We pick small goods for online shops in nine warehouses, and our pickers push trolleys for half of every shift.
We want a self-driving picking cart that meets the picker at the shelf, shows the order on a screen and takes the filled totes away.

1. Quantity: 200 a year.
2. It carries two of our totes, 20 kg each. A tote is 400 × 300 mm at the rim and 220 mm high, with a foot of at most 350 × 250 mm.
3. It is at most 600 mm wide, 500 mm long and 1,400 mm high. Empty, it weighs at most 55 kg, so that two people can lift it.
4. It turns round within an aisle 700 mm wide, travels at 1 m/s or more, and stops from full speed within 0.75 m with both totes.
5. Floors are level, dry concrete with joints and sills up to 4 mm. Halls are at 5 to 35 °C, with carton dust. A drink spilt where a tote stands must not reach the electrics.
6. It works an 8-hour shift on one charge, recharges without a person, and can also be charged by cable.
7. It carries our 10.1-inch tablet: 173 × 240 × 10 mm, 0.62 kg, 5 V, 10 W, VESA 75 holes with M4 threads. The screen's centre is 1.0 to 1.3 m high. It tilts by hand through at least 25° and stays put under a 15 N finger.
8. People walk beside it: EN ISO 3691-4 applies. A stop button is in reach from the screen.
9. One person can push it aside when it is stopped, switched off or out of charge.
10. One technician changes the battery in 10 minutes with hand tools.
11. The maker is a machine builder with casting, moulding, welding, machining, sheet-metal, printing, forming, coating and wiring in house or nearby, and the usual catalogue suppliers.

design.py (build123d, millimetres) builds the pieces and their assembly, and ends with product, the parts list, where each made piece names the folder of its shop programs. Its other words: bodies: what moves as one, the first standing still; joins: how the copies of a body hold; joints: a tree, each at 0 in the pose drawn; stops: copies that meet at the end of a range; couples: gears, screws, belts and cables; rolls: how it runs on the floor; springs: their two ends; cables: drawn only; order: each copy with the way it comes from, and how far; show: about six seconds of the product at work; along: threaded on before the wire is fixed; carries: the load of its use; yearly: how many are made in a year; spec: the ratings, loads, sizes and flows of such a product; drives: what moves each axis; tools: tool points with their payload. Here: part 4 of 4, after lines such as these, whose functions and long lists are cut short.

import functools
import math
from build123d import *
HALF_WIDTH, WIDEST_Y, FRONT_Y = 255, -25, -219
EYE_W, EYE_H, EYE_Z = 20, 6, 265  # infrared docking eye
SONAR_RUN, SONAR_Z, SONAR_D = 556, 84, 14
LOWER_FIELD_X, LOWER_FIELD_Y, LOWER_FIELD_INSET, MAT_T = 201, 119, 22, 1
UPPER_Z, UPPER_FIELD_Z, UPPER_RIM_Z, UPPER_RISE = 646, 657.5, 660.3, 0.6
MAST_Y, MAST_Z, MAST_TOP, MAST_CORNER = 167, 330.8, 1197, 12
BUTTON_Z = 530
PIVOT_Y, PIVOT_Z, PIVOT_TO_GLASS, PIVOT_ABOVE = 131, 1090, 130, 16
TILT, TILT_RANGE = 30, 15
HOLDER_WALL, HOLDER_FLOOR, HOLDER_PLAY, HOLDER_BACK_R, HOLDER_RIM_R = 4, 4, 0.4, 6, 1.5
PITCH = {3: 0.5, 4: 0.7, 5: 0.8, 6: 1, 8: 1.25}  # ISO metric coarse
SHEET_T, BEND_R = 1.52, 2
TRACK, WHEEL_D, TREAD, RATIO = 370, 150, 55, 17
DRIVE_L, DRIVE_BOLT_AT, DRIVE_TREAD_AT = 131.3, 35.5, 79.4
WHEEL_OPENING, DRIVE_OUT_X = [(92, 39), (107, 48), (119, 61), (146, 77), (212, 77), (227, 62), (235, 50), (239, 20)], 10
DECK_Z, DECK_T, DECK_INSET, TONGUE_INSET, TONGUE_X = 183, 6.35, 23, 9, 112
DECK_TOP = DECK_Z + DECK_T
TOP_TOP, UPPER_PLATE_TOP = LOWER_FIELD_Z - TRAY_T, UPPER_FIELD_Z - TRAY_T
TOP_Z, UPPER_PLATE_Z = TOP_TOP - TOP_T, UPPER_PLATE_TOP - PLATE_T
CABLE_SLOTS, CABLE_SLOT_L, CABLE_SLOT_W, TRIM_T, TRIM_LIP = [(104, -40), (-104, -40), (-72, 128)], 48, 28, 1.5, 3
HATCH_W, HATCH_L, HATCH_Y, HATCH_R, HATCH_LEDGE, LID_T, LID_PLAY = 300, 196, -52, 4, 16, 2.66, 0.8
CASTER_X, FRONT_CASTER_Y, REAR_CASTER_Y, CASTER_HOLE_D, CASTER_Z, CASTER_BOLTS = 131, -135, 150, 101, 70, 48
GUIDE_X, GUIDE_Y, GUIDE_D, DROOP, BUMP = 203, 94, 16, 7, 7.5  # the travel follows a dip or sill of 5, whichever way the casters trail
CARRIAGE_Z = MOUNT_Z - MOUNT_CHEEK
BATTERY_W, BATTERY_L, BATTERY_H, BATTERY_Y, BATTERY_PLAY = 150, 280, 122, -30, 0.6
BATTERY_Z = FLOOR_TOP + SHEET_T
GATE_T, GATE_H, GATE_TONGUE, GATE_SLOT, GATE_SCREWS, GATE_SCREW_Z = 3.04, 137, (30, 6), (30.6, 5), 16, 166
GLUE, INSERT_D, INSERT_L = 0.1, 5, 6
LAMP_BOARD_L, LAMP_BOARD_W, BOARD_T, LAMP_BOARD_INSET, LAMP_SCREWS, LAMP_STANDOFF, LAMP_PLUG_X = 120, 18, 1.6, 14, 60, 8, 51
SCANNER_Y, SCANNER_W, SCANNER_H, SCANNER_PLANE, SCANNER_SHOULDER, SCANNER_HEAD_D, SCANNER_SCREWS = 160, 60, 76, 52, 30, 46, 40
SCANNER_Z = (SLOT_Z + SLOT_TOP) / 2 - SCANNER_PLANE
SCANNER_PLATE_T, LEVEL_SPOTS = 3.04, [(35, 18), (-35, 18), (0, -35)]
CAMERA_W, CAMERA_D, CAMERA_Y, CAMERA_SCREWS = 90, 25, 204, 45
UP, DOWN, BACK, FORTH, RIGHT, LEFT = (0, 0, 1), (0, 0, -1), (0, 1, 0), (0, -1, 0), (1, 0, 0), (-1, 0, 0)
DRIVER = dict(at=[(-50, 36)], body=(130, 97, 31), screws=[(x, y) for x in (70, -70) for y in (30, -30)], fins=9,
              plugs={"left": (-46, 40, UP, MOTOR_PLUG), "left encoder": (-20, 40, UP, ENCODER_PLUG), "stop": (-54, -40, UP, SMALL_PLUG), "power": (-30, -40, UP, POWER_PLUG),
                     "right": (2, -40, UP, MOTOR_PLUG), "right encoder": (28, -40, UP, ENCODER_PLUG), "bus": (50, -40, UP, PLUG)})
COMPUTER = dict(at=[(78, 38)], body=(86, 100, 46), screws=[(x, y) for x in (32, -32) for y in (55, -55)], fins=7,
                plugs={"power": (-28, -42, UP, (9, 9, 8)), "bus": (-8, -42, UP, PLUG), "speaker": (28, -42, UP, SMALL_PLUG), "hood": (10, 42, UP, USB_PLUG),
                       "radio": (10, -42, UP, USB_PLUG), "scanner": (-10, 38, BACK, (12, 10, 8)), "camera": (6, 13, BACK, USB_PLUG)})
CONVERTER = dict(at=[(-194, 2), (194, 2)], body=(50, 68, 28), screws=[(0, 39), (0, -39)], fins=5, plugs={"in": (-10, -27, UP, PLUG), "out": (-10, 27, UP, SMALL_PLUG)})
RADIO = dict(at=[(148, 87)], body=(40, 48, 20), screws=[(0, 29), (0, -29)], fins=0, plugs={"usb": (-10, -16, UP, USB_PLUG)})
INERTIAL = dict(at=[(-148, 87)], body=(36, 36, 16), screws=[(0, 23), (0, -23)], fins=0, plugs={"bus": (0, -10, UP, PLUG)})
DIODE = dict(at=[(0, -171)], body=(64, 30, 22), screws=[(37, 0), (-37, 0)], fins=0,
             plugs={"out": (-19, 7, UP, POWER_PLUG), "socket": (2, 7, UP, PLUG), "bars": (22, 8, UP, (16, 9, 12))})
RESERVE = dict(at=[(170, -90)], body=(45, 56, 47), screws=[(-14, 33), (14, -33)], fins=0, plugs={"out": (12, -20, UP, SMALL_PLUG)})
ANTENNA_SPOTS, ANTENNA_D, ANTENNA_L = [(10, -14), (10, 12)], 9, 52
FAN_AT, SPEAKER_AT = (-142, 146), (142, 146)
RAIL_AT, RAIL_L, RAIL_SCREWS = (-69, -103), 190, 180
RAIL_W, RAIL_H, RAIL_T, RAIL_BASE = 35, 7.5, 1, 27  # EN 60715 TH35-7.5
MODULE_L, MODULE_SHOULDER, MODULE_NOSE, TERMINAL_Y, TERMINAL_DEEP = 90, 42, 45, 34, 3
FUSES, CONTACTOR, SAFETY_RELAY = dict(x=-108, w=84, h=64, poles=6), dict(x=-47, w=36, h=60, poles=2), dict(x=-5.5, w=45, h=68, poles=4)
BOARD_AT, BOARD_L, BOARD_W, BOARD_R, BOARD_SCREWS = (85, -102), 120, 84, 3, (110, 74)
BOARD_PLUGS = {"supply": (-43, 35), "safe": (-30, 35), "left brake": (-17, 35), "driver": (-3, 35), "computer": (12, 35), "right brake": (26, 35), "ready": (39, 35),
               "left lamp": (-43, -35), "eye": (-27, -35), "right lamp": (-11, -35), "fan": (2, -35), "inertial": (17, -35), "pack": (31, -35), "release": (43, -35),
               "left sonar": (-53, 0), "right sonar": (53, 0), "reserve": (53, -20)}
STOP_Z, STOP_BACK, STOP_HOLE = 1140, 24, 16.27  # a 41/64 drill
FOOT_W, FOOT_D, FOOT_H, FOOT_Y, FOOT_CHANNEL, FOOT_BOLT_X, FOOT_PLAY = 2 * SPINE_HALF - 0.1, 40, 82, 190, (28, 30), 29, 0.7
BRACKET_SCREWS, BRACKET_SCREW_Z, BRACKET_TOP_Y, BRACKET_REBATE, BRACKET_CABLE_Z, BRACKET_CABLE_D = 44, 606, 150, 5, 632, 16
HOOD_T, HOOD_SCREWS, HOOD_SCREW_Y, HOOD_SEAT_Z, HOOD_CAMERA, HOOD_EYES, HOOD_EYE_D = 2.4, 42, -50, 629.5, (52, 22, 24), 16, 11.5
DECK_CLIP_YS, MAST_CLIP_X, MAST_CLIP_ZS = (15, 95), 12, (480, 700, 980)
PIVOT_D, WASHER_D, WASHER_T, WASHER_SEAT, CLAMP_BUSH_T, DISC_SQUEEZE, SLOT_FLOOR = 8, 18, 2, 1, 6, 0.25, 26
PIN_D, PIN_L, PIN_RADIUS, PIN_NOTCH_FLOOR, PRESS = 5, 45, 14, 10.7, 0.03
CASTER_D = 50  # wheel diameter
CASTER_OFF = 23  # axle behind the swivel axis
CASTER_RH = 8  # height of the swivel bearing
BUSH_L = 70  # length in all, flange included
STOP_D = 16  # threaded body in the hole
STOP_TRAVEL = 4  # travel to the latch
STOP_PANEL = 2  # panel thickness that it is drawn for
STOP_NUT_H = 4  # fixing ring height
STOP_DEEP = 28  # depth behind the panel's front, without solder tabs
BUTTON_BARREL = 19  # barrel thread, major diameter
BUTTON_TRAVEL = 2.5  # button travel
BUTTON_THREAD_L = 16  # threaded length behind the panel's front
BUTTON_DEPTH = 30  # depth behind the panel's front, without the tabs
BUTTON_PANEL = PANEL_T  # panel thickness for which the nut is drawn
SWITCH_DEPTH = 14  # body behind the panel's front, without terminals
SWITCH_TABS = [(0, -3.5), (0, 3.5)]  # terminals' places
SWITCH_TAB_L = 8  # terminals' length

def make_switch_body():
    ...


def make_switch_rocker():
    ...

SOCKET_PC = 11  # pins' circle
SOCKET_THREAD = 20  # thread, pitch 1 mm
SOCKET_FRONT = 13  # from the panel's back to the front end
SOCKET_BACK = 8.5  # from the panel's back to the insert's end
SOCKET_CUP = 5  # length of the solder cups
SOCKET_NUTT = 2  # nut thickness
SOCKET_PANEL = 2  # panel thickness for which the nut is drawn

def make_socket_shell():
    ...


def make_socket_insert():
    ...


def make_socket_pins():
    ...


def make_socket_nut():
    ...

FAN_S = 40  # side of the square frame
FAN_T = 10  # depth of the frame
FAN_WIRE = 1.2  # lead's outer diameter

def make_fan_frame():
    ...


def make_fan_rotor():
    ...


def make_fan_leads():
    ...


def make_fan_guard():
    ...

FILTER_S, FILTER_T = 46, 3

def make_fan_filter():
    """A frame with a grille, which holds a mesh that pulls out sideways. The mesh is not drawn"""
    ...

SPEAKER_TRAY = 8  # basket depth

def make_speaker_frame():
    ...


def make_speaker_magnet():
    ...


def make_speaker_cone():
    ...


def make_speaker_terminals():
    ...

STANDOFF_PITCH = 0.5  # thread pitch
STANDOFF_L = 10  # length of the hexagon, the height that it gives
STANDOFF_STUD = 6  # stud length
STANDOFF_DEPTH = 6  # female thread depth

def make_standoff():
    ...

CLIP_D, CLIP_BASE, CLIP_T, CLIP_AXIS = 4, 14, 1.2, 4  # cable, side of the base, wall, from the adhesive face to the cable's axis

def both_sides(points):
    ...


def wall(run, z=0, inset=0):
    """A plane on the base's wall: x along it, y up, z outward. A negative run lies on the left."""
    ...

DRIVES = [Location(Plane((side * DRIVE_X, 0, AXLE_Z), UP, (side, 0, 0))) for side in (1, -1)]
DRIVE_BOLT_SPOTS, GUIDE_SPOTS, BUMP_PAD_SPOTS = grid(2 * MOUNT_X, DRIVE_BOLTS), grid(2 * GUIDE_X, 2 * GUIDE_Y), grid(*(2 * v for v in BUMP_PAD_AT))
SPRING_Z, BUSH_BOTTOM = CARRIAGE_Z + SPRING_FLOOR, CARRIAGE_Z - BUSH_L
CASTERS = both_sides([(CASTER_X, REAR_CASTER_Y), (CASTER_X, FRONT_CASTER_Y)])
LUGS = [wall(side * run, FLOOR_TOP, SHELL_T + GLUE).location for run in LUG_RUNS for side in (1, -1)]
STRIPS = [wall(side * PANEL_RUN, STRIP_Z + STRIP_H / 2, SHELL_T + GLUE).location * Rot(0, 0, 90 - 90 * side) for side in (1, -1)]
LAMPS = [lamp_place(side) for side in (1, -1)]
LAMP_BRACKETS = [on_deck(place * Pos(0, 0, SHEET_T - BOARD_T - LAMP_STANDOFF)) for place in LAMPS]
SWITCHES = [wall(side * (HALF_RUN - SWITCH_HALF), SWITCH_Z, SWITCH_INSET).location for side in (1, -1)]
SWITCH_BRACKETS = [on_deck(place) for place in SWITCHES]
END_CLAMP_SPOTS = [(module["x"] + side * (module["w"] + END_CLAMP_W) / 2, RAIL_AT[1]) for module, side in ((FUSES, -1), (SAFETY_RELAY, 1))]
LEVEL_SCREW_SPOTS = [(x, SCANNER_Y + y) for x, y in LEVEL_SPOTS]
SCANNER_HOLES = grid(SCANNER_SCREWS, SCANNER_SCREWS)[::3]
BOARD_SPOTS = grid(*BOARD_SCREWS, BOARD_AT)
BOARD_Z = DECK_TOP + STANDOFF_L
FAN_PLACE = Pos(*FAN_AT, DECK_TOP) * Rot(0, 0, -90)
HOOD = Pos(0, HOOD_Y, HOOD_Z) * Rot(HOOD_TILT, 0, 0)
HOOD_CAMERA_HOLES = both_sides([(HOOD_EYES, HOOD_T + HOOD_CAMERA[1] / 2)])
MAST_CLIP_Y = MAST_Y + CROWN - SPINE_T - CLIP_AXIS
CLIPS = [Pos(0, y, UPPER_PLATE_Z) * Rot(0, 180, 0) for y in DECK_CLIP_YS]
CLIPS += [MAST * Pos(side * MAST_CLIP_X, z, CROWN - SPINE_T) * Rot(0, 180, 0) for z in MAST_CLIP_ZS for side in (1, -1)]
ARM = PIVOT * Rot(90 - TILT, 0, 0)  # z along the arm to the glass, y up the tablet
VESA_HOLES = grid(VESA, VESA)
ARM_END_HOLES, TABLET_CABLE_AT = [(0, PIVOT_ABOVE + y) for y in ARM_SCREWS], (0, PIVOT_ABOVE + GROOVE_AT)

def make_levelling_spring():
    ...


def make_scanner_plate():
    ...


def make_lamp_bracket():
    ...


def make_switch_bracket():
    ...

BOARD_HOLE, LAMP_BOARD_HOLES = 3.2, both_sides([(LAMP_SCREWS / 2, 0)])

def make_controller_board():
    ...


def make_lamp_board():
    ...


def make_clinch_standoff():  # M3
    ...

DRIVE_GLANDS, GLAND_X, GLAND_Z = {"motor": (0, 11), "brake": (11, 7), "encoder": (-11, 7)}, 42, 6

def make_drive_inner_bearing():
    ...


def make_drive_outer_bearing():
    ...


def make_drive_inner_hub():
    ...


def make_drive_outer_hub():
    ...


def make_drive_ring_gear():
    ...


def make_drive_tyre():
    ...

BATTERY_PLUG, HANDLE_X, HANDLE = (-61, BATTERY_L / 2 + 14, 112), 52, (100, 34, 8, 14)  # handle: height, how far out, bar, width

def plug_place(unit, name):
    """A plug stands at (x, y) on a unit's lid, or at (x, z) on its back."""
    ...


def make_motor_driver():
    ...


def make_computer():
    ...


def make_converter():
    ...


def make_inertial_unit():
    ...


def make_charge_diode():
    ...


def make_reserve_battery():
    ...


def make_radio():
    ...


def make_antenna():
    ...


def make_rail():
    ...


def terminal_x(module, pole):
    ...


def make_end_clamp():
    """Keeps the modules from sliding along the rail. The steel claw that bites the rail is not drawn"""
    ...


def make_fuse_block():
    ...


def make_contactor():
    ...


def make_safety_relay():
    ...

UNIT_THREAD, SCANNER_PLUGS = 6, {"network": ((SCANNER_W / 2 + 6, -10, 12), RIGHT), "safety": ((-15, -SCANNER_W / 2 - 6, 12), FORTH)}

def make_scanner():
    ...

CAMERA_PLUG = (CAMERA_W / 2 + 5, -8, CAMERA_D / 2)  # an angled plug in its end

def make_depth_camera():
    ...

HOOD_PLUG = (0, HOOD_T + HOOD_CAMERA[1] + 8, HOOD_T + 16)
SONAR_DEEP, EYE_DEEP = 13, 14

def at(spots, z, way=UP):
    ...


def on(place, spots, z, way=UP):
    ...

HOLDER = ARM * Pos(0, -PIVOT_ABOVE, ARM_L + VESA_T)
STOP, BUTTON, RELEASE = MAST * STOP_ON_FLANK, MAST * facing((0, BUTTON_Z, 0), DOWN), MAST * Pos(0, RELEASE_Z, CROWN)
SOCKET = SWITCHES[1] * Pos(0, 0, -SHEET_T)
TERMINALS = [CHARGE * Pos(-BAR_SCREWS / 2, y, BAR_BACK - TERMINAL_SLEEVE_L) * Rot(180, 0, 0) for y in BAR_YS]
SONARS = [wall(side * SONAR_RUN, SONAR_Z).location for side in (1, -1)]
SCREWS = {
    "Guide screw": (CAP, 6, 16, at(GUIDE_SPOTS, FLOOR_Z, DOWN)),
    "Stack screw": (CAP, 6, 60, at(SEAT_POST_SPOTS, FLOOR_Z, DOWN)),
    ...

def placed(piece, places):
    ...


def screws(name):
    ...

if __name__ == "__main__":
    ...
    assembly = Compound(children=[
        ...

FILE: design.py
        *placed(make_drive_inner_bearing(), DRIVES),  # Drive inner bearing
        *placed(make_drive_outer_bearing(), DRIVES),  # Drive outer bearing
        *placed(make_drive_inner_hub(), DRIVES),  # Drive inner hub
        *placed(make_drive_outer_hub(), DRIVES),  # Drive outer hub
        *placed(make_drive_ring_gear(), DRIVES),  # Drive ring gear
        *placed(make_drive_tyre(), DRIVES),  # Drive tyre
        *placed(make_motor_driver(), at(DRIVER["at"], DECK_TOP)),  # Motor driver
        *placed(make_computer(), at(COMPUTER["at"], DECK_TOP)),  # Computer
        Pos(*CONVERTER["at"][0], DECK_TOP) * make_converter(),  # Tablet converter-1
        Pos(*CONVERTER["at"][1], DECK_TOP) * make_converter(),  # Computer converter-1
        *placed(make_inertial_unit(), at(INERTIAL["at"], DECK_TOP)),  # Inertial unit
        *placed(make_charge_diode(), at(DIODE["at"], DECK_TOP)),  # Charge diode
        *placed(make_reserve_battery(), at(RESERVE["at"], DECK_TOP)),  # Reserve battery
        *placed(make_radio(), at(RADIO["at"], DECK_TOP)),  # Radio
        *placed(make_antenna(), on(Pos(*RADIO["at"][0]), ANTENNA_SPOTS, DECK_TOP + RADIO["body"][2])),  # Antenna
        Pos(*RAIL_AT, DECK_TOP) * make_rail(),  # Mounting rail-1
        Pos(FUSES["x"], RAIL_AT[1], DECK_TOP + RAIL_H) * make_fuse_block(),  # Fuse block-1
        Pos(CONTACTOR["x"], RAIL_AT[1], DECK_TOP + RAIL_H) * make_contactor(),  # Contactor-1
        Pos(SAFETY_RELAY["x"], RAIL_AT[1], DECK_TOP + RAIL_H) * make_safety_relay(),  # Safety relay-1
        *placed(make_end_clamp(), at(END_CLAMP_SPOTS, DECK_TOP + RAIL_H)),  # End clamp
        *placed(make_standoff(), at(BOARD_SPOTS, DECK_TOP)),  # Board standoff
        Pos(*BOARD_AT, BOARD_Z) * make_controller_board(),  # Controller board-1
        *placed(make_lamp_bracket(), LAMP_BRACKETS),  # Lamp bracket
        *placed(make_clinch_standoff(), [p for lamp in LAMPS for p in on(lamp, LAMP_BOARD_HOLES, -BOARD_T - LAMP_STANDOFF)]),  # Lamp standoff
        *placed(make_lamp_board(), [lamp * Pos(0, 0, -BOARD_T) for lamp in LAMPS]),  # Lamp board
        *placed(make_switch_bracket(), SWITCH_BRACKETS),  # Switch bracket
        SWITCHES[0] * make_switch_body(),  # Main switch body-1
        SWITCHES[0] * make_switch_rocker(),  # Main switch rocker-1
        SOCKET * make_socket_shell(),  # Charge socket shell-1
        SOCKET * make_socket_insert(),  # Charge socket insert-1
        SOCKET * make_socket_pins(),  # Charge socket pins-1
        SOCKET * Pos(0, 0, SHEET_T - SOCKET_PANEL) * make_socket_nut(),  # Charge socket nut-1
        FAN_PLACE * make_fan_frame(),  # Fan frame-1
        FAN_PLACE * make_fan_rotor(),  # Fan rotor-1
        FAN_PLACE * make_fan_leads(),  # Fan leads-1
        Pos(*FAN_AT, DECK_TOP + FAN_T) * make_fan_guard(),  # Finger guard-1
        Pos(*FAN_AT, DECK_Z - FILTER_T) * make_fan_filter(),  # Fan filter-1
        Pos(*SPEAKER_AT, DECK_TOP) * make_speaker_frame(),  # Speaker frame-1
        Pos(*SPEAKER_AT, DECK_TOP) * make_speaker_magnet(),  # Speaker magnet-1
        Pos(*SPEAKER_AT, DECK_TOP) * make_speaker_cone(),  # Speaker cone-1
        Pos(*SPEAKER_AT, DECK_TOP) * make_speaker_terminals(),  # Speaker terminals-1
        *placed(make_levelling_spring(), at(LEVEL_SCREW_SPOTS, DECK_TOP)),  # Levelling spring
        Pos(0, SCANNER_Y, SCANNER_Z - SCANNER_PLATE_T) * make_scanner_plate(),  # Scanner plate-1
        Pos(0, SCANNER_Y, SCANNER_Z) * make_scanner(),  # Laser scanner-1
        Pos(0, CAMERA_Y, DECK_TOP) * make_depth_camera(),  # Depth camera-1
        *screws("Guide screw"),  # Guide screw
        *screws("Stack screw"),  # Stack screw
        *screws("Seat screw"),  # Seat screw
        *screws("Bush screw"),  # Bush screw
        *screws("Battery screw"),  # Battery screw
        *screws("Gate block screw"),  # Gate block screw
        *screws("Gate screw"),  # Gate screw
        *screws("Drive bolt"),  # Drive bolt
        *screws("Seat post screw"),  # Seat post screw
        *screws("Deck post screw"),  # Deck post screw
        *screws("Deck screw"),  # Deck screw
        *screws("Unit screw"),  # Unit screw
        *screws("Rail screw"),  # Rail screw
        *screws("Bracket foot screw"),  # Bracket foot screw
        *screws("Board screw"),  # Board screw
        *screws("Lamp screw"),  # Lamp screw
        *screws("Fan screw"),  # Fan screw
        *screws("Speaker screw"),  # Speaker screw
        *screws("Scanner screw"),  # Scanner screw
        *screws("Levelling screw"),  # Levelling screw
        *screws("Depth camera screw"),  # Depth camera screw
        *screws("Bar screw"),  # Bar screw
        *screws("Lug screw"),  # Lug screw
        *screws("Rear panel screw"),  # Rear panel screw
        *screws("Support screw"),  # Support screw
        *screws("Foot bolt"),  # Foot bolt
        *screws("Top plate screw"),  # Top plate screw
        *screws("Lid screw"),  # Lid screw
        *screws("Spine screw"),  # Spine screw
        *screws("Clevis screw"),  # Clevis screw
        *screws("Deck bracket screw"),  # Deck bracket screw
        *screws("Mast panel screw"),  # Mast panel screw
        *screws("Mast shell screw"),  # Mast shell screw
        *screws("Deck camera screw"),  # Deck camera screw
        *screws("Hood screw"),  # Hood screw
        *screws("Deck plate screw"),  # Deck plate screw
        *screws("Pivot screw"),  # Pivot screw
        *screws("Arm screw"),  # Arm screw
        *screws("Tablet screw"),  # Tablet screw
    ])


# ---------------------------------------------------------------- cables
CABLE_BEND = 4  # bend radius, in diameters


def cable(d, *corners, colour="black", ends_on=("frame", 0)):
    """A cable laid through corners, each of them rounded. ends_on: a body that moves, and how many of the last points lie on it."""
    corners = [Vector(c) for c in corners]
    ways = [(b - a).normalized() for a, b in zip(corners, corners[1:])]
    points = [(corners[0], ways[0])]
    for corner, before, after in zip(corners[1:], ways, ways[1:]):
        reach = CABLE_BEND * d * math.tan(math.radians(before.get_angle(after)) / 2)
        points += [(corner - before * reach, before), (corner + after * reach, after)]
    points.append((corners[-1], ways[-1]))
    bodies = ["frame"] * (len(points) - ends_on[1]) + [ends_on[0]] * ends_on[1]
    return {"d": d, "finish": f"{colour} rubber", "through": [[body, list(p), list(way)] for body, (p, way) in zip(bodies, points)]}


def arch(d, lane, start, end, **more):
    """Both ends are listed from their terminals outward. From there each runs upright to the lane, in which the cable crosses the bay."""
    over = [(*tuple(corners[-1])[:2], lane) for corners in (start, end)]
    return cable(d, *start, *over, *end[::-1], **more)


def point(place, *local):
    return (place * Pos(*local)).position


def plug(unit, name, k=0, aside=0):
    return [point(Pos(*unit["at"][k], DECK_TOP) * plug_place(unit, name), aside, 0, unit["plugs"][name][3][2])]


def terminal(module, pole, row, aside=0):
    """row: -1 on the front shoulder, 1 on the rear one."""
    return [(module["x"] + terminal_x(module, pole), RAIL_AT[1] + row * TERMINAL_Y + aside, DECK_TOP + RAIL_H + MODULE_SHOULDER - TERMINAL_DEEP)]


FUSE_TERMINALS = {"pack minus": (0, -1), "pack plus": (1, -1), "drives": (2, -1, -2), "charge": (3, -1), "bar minus": (4, -1), "socket fused": (5, -1, -3), "release": (5, -1, 3),
                  "socket minus": (0, 1, -3), "socket": (0, 1, 3), "tablet": (1, 1, -3), "computer converter": (1, 1, 3), "drives minus": (2, 1), "to switch": (3, 1, -3),
                  "from switch": (3, 1, 3), "24 V in": (4, 1, -3), "computer": (4, 1, 3), "board": (5, 1, -3), "relay": (5, 1, 3)}
RELAY_TERMINALS = {"supply": (0, -1, 3), "brakes": (1, -1, 3), "contactor": (2, -1, -3), "ready": (3, -1), "driver": (0, 1), "scanner": (1, 1), "stop": (2, 1), "start": (3, 1)}


def fuse(name):
    return terminal(FUSES, *FUSE_TERMINALS[name])


def relay(name):
    return terminal(SAFETY_RELAY, *RELAY_TERMINALS[name])


def header(name):
    return [point(Pos(*BOARD_AT, BOARD_Z + BOARD_T), *BOARD_PLUGS[name], 0)]


def straight_out(place, local, way, length):
    start = point(place, *local)
    return [start, point(place, *(Vector(local) + Vector(way) * length))]


def to_drive(d, lane, start, k, lead, slot_x, slot_y):
    """Down through the slot in the deck to a hub drive's gland. It hangs free in the slot, so that its S-bend and its arch take up the carriage's travel."""
    gland, above = straight_out(DRIVES[k], (GLAND_X, DRIVE_GLANDS[lead][0], GLAND_Z), RIGHT, 18)
    under_slot = (math.copysign(slot_x, gland.X), CABLE_SLOTS[0][1] + slot_y, DECK_Z - 10)
    return arch(d, lane, start, [gland, above, under_slot], ends_on=(("right carriage", "left carriage")[k], 3))


def from_pack(aside):
    return [point(Pos(aside, BATTERY_Y, BATTERY_Z), *BATTERY_PLUG)]


def from_sonar(k):
    start, side, z = point(SONARS[k], 0, SONAR_D / 2 - 0.2, -10), 1 - 2 * k, 222
    return [start, (start.X, start.Y, z), (side * 228, 40, z), (side * 228, -20, z)]


def from_scanner(name, length):
    return straight_out(Pos(0, SCANNER_Y, SCANNER_Z), *SCANNER_PLUGS[name], length)


def from_bar(k, x):
    return straight_out(TERMINALS[k], (21, 0, 3), RIGHT, x)


def from_panel(place, local, length):
    return straight_out(place, local, DOWN, length)


def from_rear(place, local, x, y):
    """From a switch or socket behind the rear panel, under the scanner's recess, to where it can rise."""
    tab, behind = from_panel(place, local, 10)
    return [tab, behind, (x, y, tab.Z)]


def down_mast(x, y, *above):
    """From its end in the mast down through the foot's channel, which it passes at (x, y)."""
    return [*above, (x, y, TOP_TOP + FOOT_H + 20)]


CLIP_Z, CLIPPED = UPPER_PLATE_Z - CLIP_AXIS, (MAST_CLIP_ZS[-1] + 20, MAST_CLIP_ZS[0] - 15)
TABLET_LEAD = down_mast(6, 192, point(HOLDER, *TABLET_CABLE_AT, HOLDER_FLOOR + 2), (0, PIVOT_Y + SLOT_FLOOR, PIVOT_Z), (0, 192, PIVOT_Z), *[(MAST_CLIP_X, MAST_CLIP_Y, z) for z in CLIPPED])
STOP_LEAD = down_mast(-5, 192, point(STOP, 0, 0, -STOP_DEEP), (-24, MAST_Y + STOP_BACK, STOP_Z), (-24, 194, STOP_Z - 55), *[(-MAST_CLIP_X, MAST_CLIP_Y, z) for z in CLIPPED])
START_LEAD = down_mast(-5, 182, (0, MAST_Y + BUTTON_DEPTH + 4, BUTTON_Z - 1.4), (0, MAST_Y + BUTTON_DEPTH + 4, BUTTON_Z - 40))
RELEASE_LEAD = down_mast(0, 187, *[point(RELEASE, 0, -drop, -BUTTON_DEPTH - 4) for drop in (1.4, 20)], (-16, 184, PIVOT_Z - 20), (-16, 184, BUTTON_Z - 30), (0, 187, FOOT_H + TOP_TOP + 50))
HOOD_LEAD = down_mast(5, 182, point(HOOD, *HOOD_PLUG), (0, -30, CLIP_Z), (0, 108, CLIP_Z), (0, 130, BRACKET_CABLE_Z), (0, 188, BRACKET_CABLE_Z), (20, 184, 570), (20, 184, 490))
SPEAKER_TAGS = point(Pos(*SPEAKER_AT, DECK_TOP), 0, -17.3, -SPEAKER_TRAY - 1.5)
SPEAKER_LEAD = [SPEAKER_TAGS, *[(x, y, 160) for x, y in ((SPEAKER_TAGS.X, SPEAKER_TAGS.Y), (87, 70), (87, CABLE_SLOTS[0][1]))]]
FAN_LEAD = [*straight_out(FAN_PLACE, (0, -FAN_S / 2 - 12, FAN_WIRE + 0.1), FORTH, 11), (-188, 92, DECK_TOP + 10)]
SWITCH_LEADS = [from_rear(SWITCHES[0], (*tab, -SWITCH_DEPTH - SWITCH_TAB_L), x, 118) for tab, x in zip(SWITCH_TABS, (100, 92))]
SOCKET_LEADS = [from_rear(SOCKET, (side * SOCKET_PC / 2, 0, -SOCKET_BACK - SOCKET_CUP), x, 112) for side, x in ((1, -108), (-1, -98))]

# Rails. The pack (25.6 V, 29.2 V on charge, 60 A; two cores of 10 mm2) feeds the fuse block, whose minus bar is the return of them all.
#   charging: the two bars (30 A fuse, 4 mm2) and the socket (a 10 A fuse of its own), through the diode unit, so that both are dead until a charger is on them.
#   drives, 40 A fuse, two cores of 6 mm2: contactor, servo driver, and 19 A peak to each motor (3 x 2.5 mm2). Encoder and Hall sensors have a lead of their own.
#   logic, 10 A fuse, through the main switch: both converters.
#   24 V, 5 A, held by the computer's buck-boost converter, 5 A fuse: safety relay (which feeds scanner and contactor coil), controller board (brakes, lamps, fan),
#     and computer (which feeds the speaker, and radio and both cameras with 5 V, 0.9 A from a USB 3 port each). 3 A in all.
#   5 V, 5 A, from the tablet's converter: tablet.  5 V, 0.5 A, from the controller board: sonars, docking eye, inertial unit.
#   release, 2 A fuse, ahead of the main switch: while the release button is held, the board opens both brakes from it, also when the robot is stopped or switched off.
#   reserve battery, 24 V: once the pack has cut itself off, the board opens both brakes from it, but only while the release button is held. It steps its 24 V supply up to keep the reserve charged, at 20 mA.
#   The controller board switches both brakes (8 W each), both lamps and the fan, and talks CAN to driver and computer.
#     Each pin-out on it has a series or a pin count of its own, so a lead fits no socket in which it would do harm.
# Stopping (category 1). The stop button's two contacts and the scanner's two safety outputs open the safety relay. Its instant contacts make the driver
#   ramp down at 1.2 m/s2; 1 s later its delayed ones drop the contactor and the brakes' supply. After the stop button, the relay closes again only when
#   the start button is pressed and let go, and only if the contactor's mirror contact shows that it has opened. Backing and turning are held to 0.3 m/s.
CABLES = [
    arch(7, 282, from_pack(4), fuse("pack plus"), colour="red"),
    arch(7, 294, from_pack(-4), fuse("pack minus")),
    arch(5, 244, from_bar(0, 21), plug(DIODE, "bars"), colour="red"),
    arch(5, 264, plug(DIODE, "out"), fuse("charge"), colour="red"),
    arch(5, 258, from_bar(1, 34), fuse("bar minus")),
    arch(3, 252, SOCKET_LEADS[1], fuse("socket"), colour="red"),
    arch(3, 254, fuse("socket fused"), plug(DIODE, "socket"), colour="red"),
    arch(3, 268, SOCKET_LEADS[0], fuse("socket minus")),
    arch(6, 270, fuse("drives"), terminal(CONTACTOR, 0, -1, -2), colour="red"),
    arch(6, 270, terminal(CONTACTOR, 0, 1), plug(DRIVER, "power", aside=5), colour="red"),
    arch(6, 264, fuse("drives minus"), plug(DRIVER, "power", aside=-5)),
    to_drive(7, 270, plug(DRIVER, "right"), 0, "motor", 108, 0),
    to_drive(7, 262, plug(DRIVER, "left"), 1, "motor", 108, 0),
    to_drive(4, 250, plug(DRIVER, "right encoder"), 0, "encoder", 98, 5),
    to_drive(4, 250, plug(DRIVER, "left encoder"), 1, "encoder", 118, -3),
    to_drive(3, 214, header("right brake"), 0, "brake", 118, -3),
    to_drive(3, 264, header("left brake"), 1, "brake", 98, 5),
    arch(3, 258, SWITCH_LEADS[0], fuse("to switch"), colour="red"),
    arch(3, 254, SWITCH_LEADS[1], fuse("from switch"), colour="red"),
    arch(4, 262, fuse("tablet"), plug(CONVERTER, "in", 0)),
    arch(4, 288, fuse("computer converter"), plug(CONVERTER, "in", 1)),
    arch(4, 282, plug(CONVERTER, "out", 1), fuse("24 V in")),
    arch(4, 260, fuse("computer"), plug(COMPUTER, "power")),
    arch(4, 308, fuse("board"), header("supply")),
    arch(3, 270, fuse("relay"), relay("supply")),
    arch(3, 274, fuse("release"), header("pack"), colour="red"),
    arch(3, 258, plug(RESERVE, "out"), header("reserve"), colour="red"),
    arch(3, 296, header("release"), RELEASE_LEAD, colour="red"),
    arch(4, 254, relay("contactor"), terminal(CONTACTOR, 1, -1), colour="yellow"),
    arch(4, 268, relay("brakes"), header("safe"), colour="yellow"),
    arch(3, 250, relay("ready"), header("ready"), colour="yellow"),
    arch(3, 250, relay("driver"), plug(DRIVER, "stop"), colour="yellow"),
    arch(4, 278, relay("scanner"), from_scanner("safety", 20), colour="yellow"),
    arch(4, 298, relay("stop"), STOP_LEAD, colour="yellow"),
    arch(3, 302, relay("start"), START_LEAD, colour="yellow"),
    arch(4, 290, plug(CONVERTER, "out", 0), TABLET_LEAD, ends_on=("tablet", 1)),
    arch(4, 246, header("driver"), plug(DRIVER, "bus"), colour="grey"),
    arch(4, 260, header("computer"), plug(COMPUTER, "bus"), colour="grey"),
    arch(3, 216, from_panel(LAMPS[0], (LAMP_PLUG_X, 0, -BOARD_T), 22), header("right lamp")),
    arch(3, 272, from_panel(LAMPS[1], (LAMP_PLUG_X, 0, -BOARD_T), 22), header("left lamp")),
    cable(3, *from_panel(wall(0, EYE_Z).location, (0, 0, -EYE_DEEP), 25), (*tuple(header("eye")[0])[:2], EYE_Z), *header("eye"), colour="grey"),
    arch(2.4, 274, FAN_LEAD, header("fan")),
    arch(3, 274, plug(INERTIAL, "bus"), header("inertial"), colour="grey"),
    arch(3, 248, from_sonar(0), header("right sonar"), colour="grey"),
    arch(3, 276, from_sonar(1), header("left sonar"), colour="grey"),
    arch(4, 264, plug(RADIO, "usb"), plug(COMPUTER, "radio")),
    arch(3.6, 264, SPEAKER_LEAD, plug(COMPUTER, "speaker")),
    arch(4, 290, plug(COMPUTER, "hood"), HOOD_LEAD),
    cable(5, *from_scanner("network", 32), *plug(COMPUTER, "scanner"), colour="blue"),
    cable(4, *straight_out(Pos(0, CAMERA_Y, DECK_TOP), CAMERA_PLUG, FORTH, 36), plug(COMPUTER, "camera")[0] + (0, 30, 0), *plug(COMPUTER, "camera")),
]

# ---------------------------------------------------------------- the product
def each(name, *numbers):
    """The names of copies: all of a screw, the first so many, or those from one number to another."""
    first, last = (1, len(SCREWS[name][3])) if not numbers else (1, *numbers)[-2:]
    return [f"{name}-{k}" for k in range(first, last + 1)]


def made(material, finish, *names):
    return {name: {"folder": name.lower().replace(" ", "_"), "material": material, "finish": finish} for name in names}


def bought(title, **parts):
    """The parts of one unit: name = (grams, finish, and what else is known of it)."""
    return {name.replace("_", " "): {"bought": title, "grams": grams, "finish": finish, **dict(*more)} for name, (grams, finish, *more) in parts.items()}


def threads(d, spots, start, end, male=False, pitch=None):
    return {"threads": [{"male": male, "d": d, "pitch": pitch or PITCH[d], "from": [x, y, start], "to": [x, y, end]} for x, y in spots]}


def joined(name, other, how, each_of=1):
    """Joins copies to their hosts in turn; other is (name, count)."""
    host, count = other
    return [[f"{name}-{k + 1}", f"{host}-{k // each_of + 1}", how] for k in range(count * each_of)]


def put(copies, way=UP, travel=60):
    return {"put": [copies] if isinstance(copies, str) else copies, "from": list(way), "travel": travel}


def axis_of(place, sign=1):
    return [round(sign * v, 6) for v in Plane(place).z_dir]


def driven(name, *numbers):
    """Steps that drive screws home, those with one axis together."""
    ways = {}
    for copy in each(name, *numbers):
        ways.setdefault(tuple(axis_of(SCREWS[name][3][int(copy.rpartition("-")[2]) - 1])), []).append(copy)
    return [put(copies, way, SCREWS[name][2] + 2) for way, copies in ways.items()]


def group(name, first, *steps):
    return {"group": name, "steps": [{"put": [first] if isinstance(first, str) else first}, *steps]}


def parts_of(unit, k=1):
    return [f"{name}-{k}" for name in unit]


AXIS, SOFT = [(0, 0)], {"flexible": True}
ALUMINIUM, SHEET_ALUMINIUM, STEEL = "aluminium 6061-T6", "aluminium 5052-H32", "mild steel S235"
WHITE, WHITE_PAINT, BLACK, BLACK_PAINT, ZINC = "#eeeeec plastic", "#eeeeec paint", "black plastic", "black paint", "zinc steel"
# The hub drive's catalogue rates it at the wheel, after the gearbox: 160 W, or 10.8 N m at 141 rpm, from 230 W drawn (24 V, 9.6 A). The 70 W between are the motor's and the gears' losses.
HUB_DRIVE = bought(
    "hub drive 150 x 55: brushless motor 24 V 160 W, planetary gearbox 17:1, spring brake 24 V 8 W, encoder 4096",
    Drive_bracket=(320, ZINC), Drive_cover=(40, BLACK), Drive_encoder=(20, "green plastic"), Drive_brake=(330, "steel"), Drive_motor_case=(200, "aluminium"),
    Drive_stator=(480, "copper"), Drive_rotor=(300, "steel"), Drive_gear_case=(420, "aluminium"), Drive_inner_bearing=(110, "steel"), Drive_outer_bearing=(45, "steel"),
    Drive_inner_hub=(150, "aluminium"), Drive_outer_hub=(250, "aluminium"), Drive_ring_gear=(160, "steel"), Drive_tyre=(175, "black rubber", {"material": "rubber CR"}))
CASTER = bought("swivel castor, top plate 60 x 60, 50 x 20 rubber, 40 kg", Caster_plate=(86, ZINC), Caster_fork=(93, ZINC), Caster_wheel=(33, "grey plastic", {"material": "rubber"}))
STOP_BUTTON = bought("emergency stop button 16 mm, 30 mm head, twist release, 2 NC", Stop_button_body=(5, BLACK, threads(STOP_D, AXIS, -9.5, -0.5, True, 1)),
                     Stop_button_head=(6, "red plastic"), Stop_button_nut=(1.5, BLACK, threads(STOP_D, AXIS, -STOP_PANEL - STOP_NUT_H, -STOP_PANEL, False, 1)),
                     Stop_button_contacts=(5, BLACK))
BARREL_THREAD, BARREL_NUT_THREAD = threads(BUTTON_BARREL, AXIS, 0, -BUTTON_THREAD_L, True, 1), threads(BUTTON_BARREL, AXIS, -BUTTON_PANEL, -BUTTON_PANEL - 3, False, 1)
START_BUTTON = bought("panel push button 19 mm, momentary, flush, black, 5 A", Start_button_body=(21.6, BLACK_PAINT, BARREL_THREAD),
                      Start_button_cap=(3.6, BLACK_PAINT), Start_button_nut=(4.2, "steel", BARREL_NUT_THREAD))
RELEASE_BUTTON = bought("panel push button 19 mm, momentary, flush, stainless, 5 A", Release_button_body=(21.6, "steel", BARREL_THREAD),
                        Release_button_cap=(3.6, "steel"), Release_button_nut=(4.2, "steel", BARREL_NUT_THREAD))
MAIN_SWITCH = bought("round rocker switch, hole 20, on-off, 10 A 250 V", Main_switch_body=(4.1, BLACK), Main_switch_rocker=(1.6, BLACK))
CHARGE_SOCKET = bought("GX aviation connector, 20 mm panel socket, 2 pins, 250 V, 10 A", Charge_socket_shell=(14.9, "chrome", threads(SOCKET_THREAD, AXIS, 0, SOCKET_FRONT, True, 1)),
                       Charge_socket_insert=(2.4, BLACK), Charge_socket_pins=(1.54, "brass"),
                       Charge_socket_nut=(2.4, "chrome", threads(SOCKET_THREAD, AXIS, SOCKET_PANEL, SOCKET_PANEL + SOCKET_NUTT, False, 1)))
FAN = bought("axial fan 40 x 40 x 10, 24 V, 11 m3/h", Fan_frame=(9.9, BLACK), Fan_rotor=(6.8, BLACK), Fan_leads=(0.17, "red plastic"))
SPEAKER = bought("full-range loudspeaker 40 x 40 x 18, 8 ohm, 3 W", Speaker_frame=(27, ZINC), Speaker_magnet=(16, "dark grey paint"), Speaker_cone=(0.8, BLACK, SOFT),
                 Speaker_terminals=(0.38, "brass"))
TABLET = bought("industrial tablet 10.1 inch, 5 V 10 W, VESA 75", Tablet=(560, BLACK, threads(4, VESA_HOLES, 0, UNIT_THREAD + 1)), Tablet_screen=(60, "white plastic"))

PIECES = {
    **made("ABS", WHITE, "Shell", "Rear panel", "Lower tray", "Upper tray", "Mast shell", "Tablet holder", "Charge block", "Shell lug"),
    **made("PETG", WHITE, "Seam strip"),
    **made("rubber EPDM", "#dedee0 rubber", "Deck mat"),
    **made("ABS", BLACK, "Camera hood", "Recess floor", "Recess wall", "Recess roof"),
    **made("acrylic", "#b4b4b6 plastic", "Lamp lens"),
    **made("phenolic laminate", "#3a2a20 plastic", "Friction washer"),
    **made("stainless steel 304", "steel", "Cheek plate"),
    **made("rubber NBR", "black rubber", "Stop ring", "Bump pad"),
    **made("foam", "black foam", "Battery pad", "Hatch gasket", "Scanner collar"),
    **made(ALUMINIUM, WHITE_PAINT, "Right support", "Left support", "Deck plate"),
    **made(ALUMINIUM, BLACK_PAINT, "Deck bracket", "Clevis", "Tablet arm", "Tablet plate"),
    **made(ALUMINIUM, "aluminium", "Drive deck", "Top plate", "Mast foot", "Carriage", "Caster post", "Seat post", "Deck post", "Stop sleeve", "Scanner plate", "Backing plate",
           "Battery gate", "Gate block"),
    **made(SHEET_ALUMINIUM, WHITE_PAINT, "Mast panel"),
    **made(SHEET_ALUMINIUM, "aluminium", "Mast spine", "Hatch lid"),
    **made(STEEL, BLACK_PAINT, "Floor plate"),
    **made(STEEL, ZINC, "Caster seat", "Nut plate"),
    **made("galvanised steel DX51D", ZINC, "Battery tray", "Battery clamp", "Lamp bracket", "Switch bracket"),
    **made("hardened shaft steel", "steel", "Guide post"),
    **made("spring steel", "steel", "Drive spring", "Levelling spring"),
    **made("brass C360", "brass", "Clamp bush", "Terminal sleeve"),
    **made("brass C360", "chrome", "Charge bar"),
    **made("FR4", "green plastic", "Controller board", "Lamp board"),
    **HUB_DRIVE, **CASTER, **STOP_BUTTON, **START_BUTTON, **RELEASE_BUTTON, **MAIN_SWITCH, **CHARGE_SOCKET, **FAN, **SPEAKER, **TABLET,
    **bought("lithium iron phosphate battery 25.6 V 30 Ah, 60 A, with protection board, thermistor and handle", Battery=(8000, "#2a4a8c plastic")),
    **bought("two-channel brushless servo driver 24 V (20 to 36 V), 2 x 25 A peak, CAN, with a quick-stop input", Motor_driver=(480, BLACK_PAINT)),
    **bought("fanless navigation computer 24 V 20 W, with CAN, Ethernet and USB", Computer=(620, "dark grey paint")),
    **bought("buck-boost DC converter 18-36 V to 24 V 5 A", Computer_converter=(160, "aluminium")),
    **bought("DC converter 18-36 V to 5 V 5 A", Tablet_converter=(160, "aluminium")),
    **bought("ideal diode unit 36 V 40 A, two inputs", Charge_diode=(90, "aluminium")),
    **bought("nickel metal hydride battery 24 V 0.8 Ah, 20 AAA cells, with 2 A fuse, in a flanged case", Reserve_battery=(280, BLACK)),
    **bought("inertial unit, six axes, 5 V, CAN", Inertial_unit=(35, "orange plastic")),
    **bought("wireless network adapter, USB 5 V 3 W, with two antennas", Radio=(70, "dark grey paint"), Antenna=(6, BLACK)),
    **bought("mounting rail EN 60715 TH35-7.5", Mounting_rail=(69, ZINC)),
    **bought("snap-on end clamp for rail TH35, 6 mm wide, with steel claw", End_clamp=(8, "light grey plastic")),
    **bought("rail fuse block 32 V with minus bar, fuses 40 A, 30 A, 10 A, 10 A, 5 A and 2 A", Fuse_block=(310, "light grey plastic")),
    **bought("rail contactor 24 V DC coil, 2 poles, 63 A, with mirror contact", Contactor=(240, "light grey plastic")),
    **bought("safety relay 24 V, 6 A, two two-channel inputs, monitored reset, instant and delayed contacts", Safety_relay=(320, "yellow plastic")),
    **bought("safety laser scanner 270 degrees, 3 m protective field, two safety outputs, Ethernet, 24 V 4 W", Laser_scanner=(300, BLACK, threads(3, SCANNER_HOLES, 0, UNIT_THREAD))),
    **bought("depth camera 90 x 25 x 25, USB 5 V 2 W", Depth_camera=(72, "dark grey paint", threads(3, both_sides([(CAMERA_SCREWS / 2, 0)]), 0, UNIT_THREAD))),
    **bought("depth camera module 52 x 24, USB 5 V 1.5 W", Deck_camera=(40, BLACK, threads(3, HOOD_CAMERA_HOLES, HOOD_T, HOOD_T + UNIT_THREAD))),
    **bought("ultrasonic sensor 14 mm, 5 V", Sonar=(6, BLACK)),
    **bought("infrared docking transceiver 5 V", Docking_eye=(7, "#9a9a9c plastic")),
    **bought("long linear ball bush with square flange LMK16LUU, 16 x 28 x 70, sealed", Carriage_bush=(185, "steel", {"material": "bearing steel 100Cr6"})),
    **bought("disc spring DIN 2093 A, 16 x 8.2 x 0.9, 1010 N", Disc_spring=(1.05, "blackened steel", {"material": "spring steel", **SOFT})),
    **bought("male-female hexagon standoff M3 x 10 + 6, 5.5 across flats, brass", Board_standoff=(2.23, "brass", {"threads": [
        *threads(3, AXIS, -1.5 * STANDOFF_PITCH, -STANDOFF_STUD, True)["threads"], *threads(3, AXIS, STANDOFF_L, STANDOFF_L - STANDOFF_DEPTH)["threads"]]})),
    **bought("self-adhesive nylon cable clip 4 mm", Cable_clip=(0.5, BLACK)),
    **bought("rubber edge trim, grommet strip for a 6 mm plate", Edge_trim=(3.5, "black rubber", {"material": "rubber"})),
    **bought("nylon snap bush, open grommet for a 26 mm hole", Snap_bush=(2, BLACK, SOFT)),
    **bought(f"hardened dowel pin {PIN_D} m6 x {PIN_L}, steel, ISO 8734", Stop_pin=(6.9, "blackened steel")),
    **bought("rubber grommet for a 20 mm hole, 20 x 15, 2.3 mm panel", Grommet=(2, "black rubber", {"material": "rubber", **SOFT})),
    **bought("finger guard 40 x 40, holes 32 apart", Finger_guard=(5, ZINC)),
    **bought("self-adhesive dust filter frame 46 x 46, with pull-out mesh", Fan_filter=(4, BLACK)),
    **bought("ring terminal M4, 4 to 6 mm2, insulated", Ring_terminal=(2, "brass")),
    **{name: {"bought": f"INSERT M4x{INSERT_L}"} for name in ("Lug insert", "Strip insert")},
    **{name: {"bought": "CLINCH M4"} for name in ("Flange nut", "Crown nut")},
    "Lamp standoff": {"bought": f"STANDOFF M3x{LAMP_STANDOFF}"},
    **{name: {"bought": f"{standard} M{d}x{length}"} for name, (standard, d, length, _) in SCREWS.items()},
}
for dark in ("Mast panel screw", "Pivot screw", "Tablet screw", "Deck camera screw", "Hood screw"):
    PIECES[dark]["finish"] = "blackened steel"

SIDES = {"right": 1, "left": 2}
CORNERS = {"right rear": 1, "left rear": 2, "right front": 3, "left front": 4}
BODIES, JOINTS, COUPLES, STOPS, SPRINGS = {"frame": []}, [], [], [], []
for (side, k), drive in zip(SIDES.items(), DRIVES):
    wheel, rotor, carriage, slide = f"{side} wheel", f"{side} rotor", f"{side} carriage", f"{side} suspension"
    turning, middle = [f"Drive {part}-{k}" for part in ("inner hub", "outer hub", "ring gear", "tyre")], list((drive * Pos(0, 0, DRIVE_TREAD_AT)).position)
    BODIES[carriage] = [f"Carriage-{k}", f"Nut plate-{k}", *each("Carriage bush", 2 * k - 1, 2 * k), *each("Bush screw", 8 * k - 7, 8 * k), *each("Drive bolt", 2 * k - 1, 2 * k),
                        *[copy for copy in parts_of(HUB_DRIVE, k) if copy not in (*turning, f"Drive rotor-{k}")]]
    BODIES[wheel], BODIES[rotor] = turning, [f"Drive rotor-{k}"]
    JOINTS.append({"name": slide, "type": "slide", "on": "frame", "moves": carriage, "at": [GUIDE_SPOTS[2 * k - 1][0], 0, CARRIAGE_Z - BUSH_L / 2], "axis": UP, "range": [-DROOP, BUMP]})
    JOINTS += [{"name": name, "type": "hinge", "on": carriage, "moves": name, "at": middle, "axis": LEFT} for name in (wheel, rotor)]
    COUPLES.append({"follows": rotor, "drive": wheel, "ratio": -RATIO, "between": [f"Drive rotor-{k}", f"Drive outer hub-{k}"], "unit": True})
    STOPS += [{"joint": slide, "at": -DROOP, "between": [f"Carriage bush-{2 * k}", f"Stop ring-{2 * k}"]}, {"joint": slide, "at": BUMP, "between": [f"Carriage-{k}", f"Bump pad-{2 * k}"]}]
    SPRINGS += [{"copy": f"Drive spring-{n}", "from": [carriage, [*GUIDE_SPOTS[n - 1], SPRING_Z]], "to": ["frame", [*GUIDE_SPOTS[n - 1], DECK_Z]]} for n in (2 * k - 1, 2 * k)]
for (corner, k), (x, y) in zip(CORNERS.items(), CASTERS):
    fork, wheel = f"{corner} fork", f"{corner} caster"
    BODIES[fork], BODIES[wheel] = [f"Caster fork-{k}"], [f"Caster wheel-{k}"]
    JOINTS += [{"name": f"{corner} swivel", "type": "hinge", "on": "frame", "moves": fork, "at": [x, y, CASTER_Z - CASTER_RH], "axis": UP},
               {"name": wheel, "type": "hinge", "on": fork, "moves": wheel, "at": [x, y - CASTER_OFF, CASTER_D / 2], "axis": LEFT}]
BODIES["tablet"] = ["Tablet arm-1", "Tablet plate-1", "Tablet holder-1", *parts_of(TABLET), *each("Arm screw"), *each("Tablet screw"), *each("Friction washer", 2)]
JOINTS.append({"name": "tablet tilt", "type": "hinge", "on": "frame", "moves": "tablet", "at": [0, PIVOT_Y, PIVOT_Z], "axis": LEFT, "range": [-TILT_RANGE, TILT_RANGE],
               "holds_by": ["Friction washer-1", "Cheek plate-1"]})
STOPS += [{"joint": "tablet tilt", "at": end, "between": ["Tablet arm-1", "Stop pin-1"]} for end in (-TILT_RANGE, TILT_RANGE)]
for name, part, body, place, travel in (("start", "Start button cap-1", "Start button body-1", BUTTON, BUTTON_TRAVEL), ("stop", "Stop button head-1", "Stop button body-1", STOP, STOP_TRAVEL),
                                        ("release", "Release button cap-1", "Release button body-1", RELEASE, BUTTON_TRAVEL)):
    BODIES[f"{name} button"] = [part]
    JOINTS.append({"name": f"{name} button", "type": "slide", "on": "frame", "moves": f"{name} button", "at": list(place.position), "axis": axis_of(place, -1), "range": [0, travel],
                   "holds_by": [part, body]})

JOINS_MADE = [
    *[[copy, "Shell-1", "glue"] for copy in (*each("Shell lug", 6), *each("Seam strip", 2), *each("Lamp lens", 2), *each("Sonar", 2), "Charge block-1", "Docking eye-1")],
    ["Recess floor-1", "Shell-1", "glue"], ["Recess roof-1", "Shell-1", "glue"], ["Recess wall-1", "Recess floor-1", "glue"], ["Recess wall-1", "Recess roof-1", "glue"],
    ["Lower tray-1", "Top plate-1", "glue"], ["Upper tray-1", "Deck plate-1", "glue"],  # an elastic bond of acrylic transfer tape, 0.13 thick, which lets the trays grow
    ["Hatch gasket-1", "Top plate-1", "glue"], ["Deck mat-1", "Hatch lid-1", "rests"],
    ["Battery pad-1", "Battery clamp-1", "glue"], ["Battery pad-2", "Battery gate-1", "glue"], ["Scanner collar-1", "Laser scanner-1", "glue"], ["Fan filter-1", "Drive deck-1", "glue"],
    *joined("Bump pad", ("Drive deck", 1), "glue", 4), *joined("Nut plate", ("Drive bracket", 2), "glue"),  # which holds it until its bolts are in
    *joined("Friction washer", ("Tablet arm", 1), "glue", 2), ["Cheek plate-1", "Clevis-1", "glue"], ["Cheek plate-2", "Clamp bush-1", "glue"],
    *joined("Cable clip", ("Deck plate", 1), "glue", 2), *[[copy, "Mast spine-1", "glue"] for copy in each("Cable clip", 3, len(CLIPS))],
    *joined("Grommet", ("Mast panel", 1), "snap", 2), ["Grommet-3", "Mast spine-1", "snap"], *joined("Edge trim", ("Drive deck", 1), "snap", 3), ["Snap bush-1", "Top plate-1", "snap"],
    *joined("Lug insert", ("Shell lug", 6), "press"), *joined("Strip insert", ("Seam strip", 2), "press", 2),  # knurled and melted in
    *joined("Flange nut", ("Mast spine", 1), "press", 12), *joined("Crown nut", ("Mast spine", 1), "press", 6), *joined("Lamp standoff", ("Lamp bracket", 2), "press", 2),
    ["Stop pin-1", "Clevis-1", "press"],
    *[[copy, "Mounting rail-1", "snap"] for copy in ("Fuse block-1", "Contactor-1", "Safety relay-1", *each("End clamp", 2))], ["Main switch body-1", "Switch bracket-1", "snap"],
    ["Charge socket insert-1", "Charge socket shell-1", "press"], ["Charge socket pins-1", "Charge socket insert-1", "press"],
]


ORDER = [
    {"put": ["Floor plate-1"]},
    put("Battery tray-1"), group("clamp", "Battery clamp-1", put("Battery pad-1", DOWN, 20)), put("@clamp"), *driven("Battery screw"), put(each("Caster post", 8)),
    *[step for k in range(1, 5) for step in (group(f"caster {k}", f"Caster seat-{k}", put(parts_of(CASTER, k), DOWN), *driven("Seat screw", 4 * k - 3, 4 * k)), put(f"@caster {k}", travel=200))],
    put(each("Stop sleeve", 4)), put(each("Stop ring", 4)),
    *[step for k in (1, 2) for step in (
        group(f"carriage {k}", f"Carriage-{k}", put(each("Carriage bush", 2 * k - 1, 2 * k), DOWN), put(each("Guide post", 2 * k - 1, 2 * k), travel=150), *driven("Bush screw", 8 * k - 7, 8 * k)),
        put(f"@carriage {k}", travel=200))],
    put(each("Drive spring", 4)),
    *[group(f"lamp {k}", f"Lamp bracket-{k}", put(each("Lamp standoff", 2 * k - 1, 2 * k), axis_of(lamp, -1), 15), put(f"Lamp board-{k}", axis_of(lamp), 15),
            *driven("Lamp screw", 2 * k - 1, 2 * k)) for k, lamp in enumerate(LAMPS, 1)],
    group("scanner", "Scanner plate-1", put("Laser scanner-1"), *driven("Scanner screw"), put("Scanner collar-1")),
    group("drive deck", "Drive deck-1",
          put(each("Edge trim", 3), travel=15), put([*each("Bump pad", 4), "Fan filter-1", "Gate block-1"], DOWN), *driven("Gate block screw"),
          put(each("Deck post", 6)), *driven("Deck post screw"), put(each("Seat post", 8), DOWN), *driven("Seat post screw"),
          put(["Motor driver-1", "Computer-1", "Tablet converter-1", "Computer converter-1", "Inertial unit-1", "Charge diode-1", "Reserve battery-1"], travel=150), put(["Radio-1", *each("Antenna", 2)], travel=150),
          *driven("Unit screw"), put("Mounting rail-1", travel=150), *driven("Rail screw"), *[put(copy, travel=150) for copy in ("Fuse block-1", "Contactor-1", "Safety relay-1")],
          put(each("End clamp", 2), travel=150), put(each("Board standoff", 4), travel=150), put("Controller board-1", travel=150), *driven("Board screw"),
          put(parts_of(FAN), travel=150), put("Finger guard-1", travel=150), *driven("Fan screw"),
          put(parts_of(SPEAKER), travel=150), *driven("Speaker screw"),
          put("@lamp 1", travel=150), put("@lamp 2", travel=150), put(each("Switch bracket", 2), travel=150), *driven("Bracket foot screw"),
          put(parts_of(MAIN_SWITCH), axis_of(SWITCHES[0]), 40),
          {"put": parts_of(CHARGE_SOCKET)[:3], "path": [axis_of(SOCKET, -16), [0, 0, 150]]}, put("Charge socket nut-1", axis_of(SOCKET), 30),
          put("Depth camera-1", travel=150), *driven("Depth camera screw"), put(each("Levelling spring", 3), travel=150), put("@scanner", travel=150), *driven("Levelling screw")),
    put("@drive deck", travel=200), *driven("Stack screw"), *driven("Deck screw"), *driven("Guide screw"),
    *[group(f"drive {k}", parts_of(HUB_DRIVE, k), put(f"Nut plate-{k}", BACK, 120)) for k in (1, 2)],
    *[{"put": [f"@drive {k}"], "path": [[-side * DRIVE_OUT_X, 0, 0], [0, 0, -165]]} for k, side in ((1, 1), (2, -1))], *driven("Drive bolt"),
    *[group(f"lug {k}", f"Shell lug-{k}", put(f"Lug insert-{k}", DOWN, 10)) for k in range(1, 7)],
    *[group(f"strip {k}", f"Seam strip-{k}", put(each("Strip insert", 2 * k - 1, 2 * k), axis_of(SCREWS["Rear panel screw"][3][2 * k - 1]), 10)) for k in (1, 2)],
    group("charge contacts", "Charge block-1", put(each("Charge bar", 2), FORTH), put(each("Terminal sleeve", 2), BACK), put(each("Ring terminal", 2), BACK), *driven("Bar screw")),
    group("recess", "Recess floor-1", put("Recess wall-1"), put("Recess roof-1")),
    group("shell", "Shell-1", put("@recess", travel=100),
          *[put(f"@lug {k}", axis_of(place, -1)) for k, place in enumerate(LUGS, 1)], *[put(f"@strip {k}", axis_of(place, -1)) for k, place in enumerate(STRIPS, 1)],
          *[put(f"Lamp lens-{k}", axis_of(place), 30) for k, place in enumerate(LAMPS, 1)], *[put(f"Sonar-{k}", axis_of(place), 30) for k, place in enumerate(SONARS, 1)],
          put("@charge contacts", BACK), put("Docking eye-1", BACK)),
    put("@shell", travel=320), *driven("Lug screw"),
    group("lower deck", "Top plate-1", put("Snap bush-1", DOWN, 15), put("Hatch gasket-1"), put("Lower tray-1"), put(["Right support-1", "Left support-1", "Mast foot-1"]), *driven("Support screw"), *driven("Foot bolt")),
    put("@lower deck"), *driven("Top plate screw"), put("Hatch lid-1"), *driven("Lid screw"), put("Deck mat-1", travel=400),
    group("spine", "Mast spine-1", put(each("Flange nut", 12), BACK), put(each("Crown nut", 6), FORTH), put(each("Cable clip", 3, len(CLIPS)), FORTH),
          put("Grommet-3", LEFT, 10), put(parts_of(RELEASE_BUTTON)[:2], BACK), put("Release button nut-1", FORTH)),
    put("@spine", BACK), *driven("Spine screw"),
    group("clevis", "Clevis-1", put(each("Cheek plate", 2), FORTH), put("Stop pin-1", LEFT), put("Clamp bush-1", LEFT)),
    group("mast face", "Mast panel-1", put(each("Grommet", 2), BACK, 10), put("@clevis", FORTH), put("Deck bracket-1", FORTH), put("Backing plate-1", BACK), *driven("Clevis screw"), *driven("Deck bracket screw"),
          put(parts_of(START_BUTTON)[:2], FORTH), put("Start button nut-1", BACK)),
    put("@mast face", FORTH, 450), *driven("Mast panel screw"),
    group("deck camera", "Camera hood-1", put("Deck camera-1", axis_of(HOOD)), *driven("Deck camera screw")),
    group("upper deck", "Deck plate-1", put("@deck camera", DOWN), *driven("Hood screw"), put(each("Cable clip", 2), DOWN)),
    {"put": ["@upper deck"], "path": [[0, 0, 20], [0, -400, 0]]}, *driven("Deck plate screw"), {"put": ["Upper tray-1"], "path": [[0, 0, 30], [0, -400, 0]]},
    group("mast back", "Mast shell-1", put(parts_of(STOP_BUTTON)[:2], axis_of(STOP)), put("Stop button nut-1", axis_of(STOP, -1)), put("Stop button contacts-1", axis_of(STOP, -1))),
    put("@mast back", BACK, 100), *driven("Mast shell screw"),
    group("tablet", "Tablet arm-1", put("Tablet plate-1", axis_of(ARM)), *driven("Arm screw"), put("Tablet holder-1", axis_of(ARM)), put(parts_of(TABLET), axis_of(ARM)),
          *driven("Tablet screw"), put("Friction washer-1", RIGHT), put("Friction washer-2", LEFT)),
    put("@tablet", axis_of(ARM)), put("Disc spring-1", LEFT), *driven("Pivot screw"),
    put("Battery-1", BACK, 420), group("gate", "Battery gate-1", put("Battery pad-2", FORTH, 20)),
    {"put": ["@gate"], "path": [[0, 0, GATE_TONGUE[1] + 0.5], [0, 150, 0]]}, *driven("Gate screw"),
    put("Rear panel-1", BACK), *driven("Rear panel screw"),
]

PAYLOAD = 20  # kg on each deck
product = {
    "name": "Warehouse picking cart robot",
    "yearly": 200,
    "pieces": PIECES,
    "bodies": BODIES,
    "joins": JOINS_MADE,
    "joints": JOINTS,
    "couples": COUPLES,
    "stops": STOPS,
    "springs": SPRINGS,
    "drives": [{"joint": f"{side} wheel", "by": [f"Drive stator-{k}", f"Drive rotor-{k}"], "rated": 10.8, "peak": 25.5, "speed": 846, "brake": True} for side, k in SIDES.items()],
    "rolls": {"along": BACK, "wheels": [*[[f"{side} wheel", f"Drive tyre-{k}"] for side, k in SIDES.items()], *[[f"{corner} caster", f"Caster wheel-{k}"] for corner, k in CORNERS.items()]]},
    "tools": [{"on": "Deck mat-1", "at": [0, -30, TOP_TOP + LID_T + MAT_T], "payload_kg": PAYLOAD}, {"on": "Upper tray-1", "at": [0, -10, UPPER_FIELD_Z], "payload_kg": PAYLOAD}],
    "carries": [{"on": [deck], "newtons": 10 * PAYLOAD} for deck in ("Hatch lid-1", "Upper tray-1")],
    "cables": CABLES,
    "order": ORDER,
    "show": [
        {"move": {"start button": BUTTON_TRAVEL}, "light": True, "seconds": 0.4},
        {"move": {"start button": 0}, "seconds": 0.2},
        {"move": {"roll": 450}, "seconds": 1.8},
        {"move": {"tablet tilt": TILT_RANGE}, "seconds": 0.7},
        {"move": {"tablet tilt": -TILT_RANGE}, "seconds": 0.9},
        {"move": {"tablet tilt": 0}, "seconds": 0.6},
        {"move": {"roll": 800}, "seconds": 1.6},
    ],
    "spec": {
        "size": [2 * HALF_WIDTH, None, None],
        "grams": 45000,
        "volts": 25.6, "watts": 90, "run_hours": 8,
        "mates": [["Tablet plate-1", "VESA 75"]],
    },
}
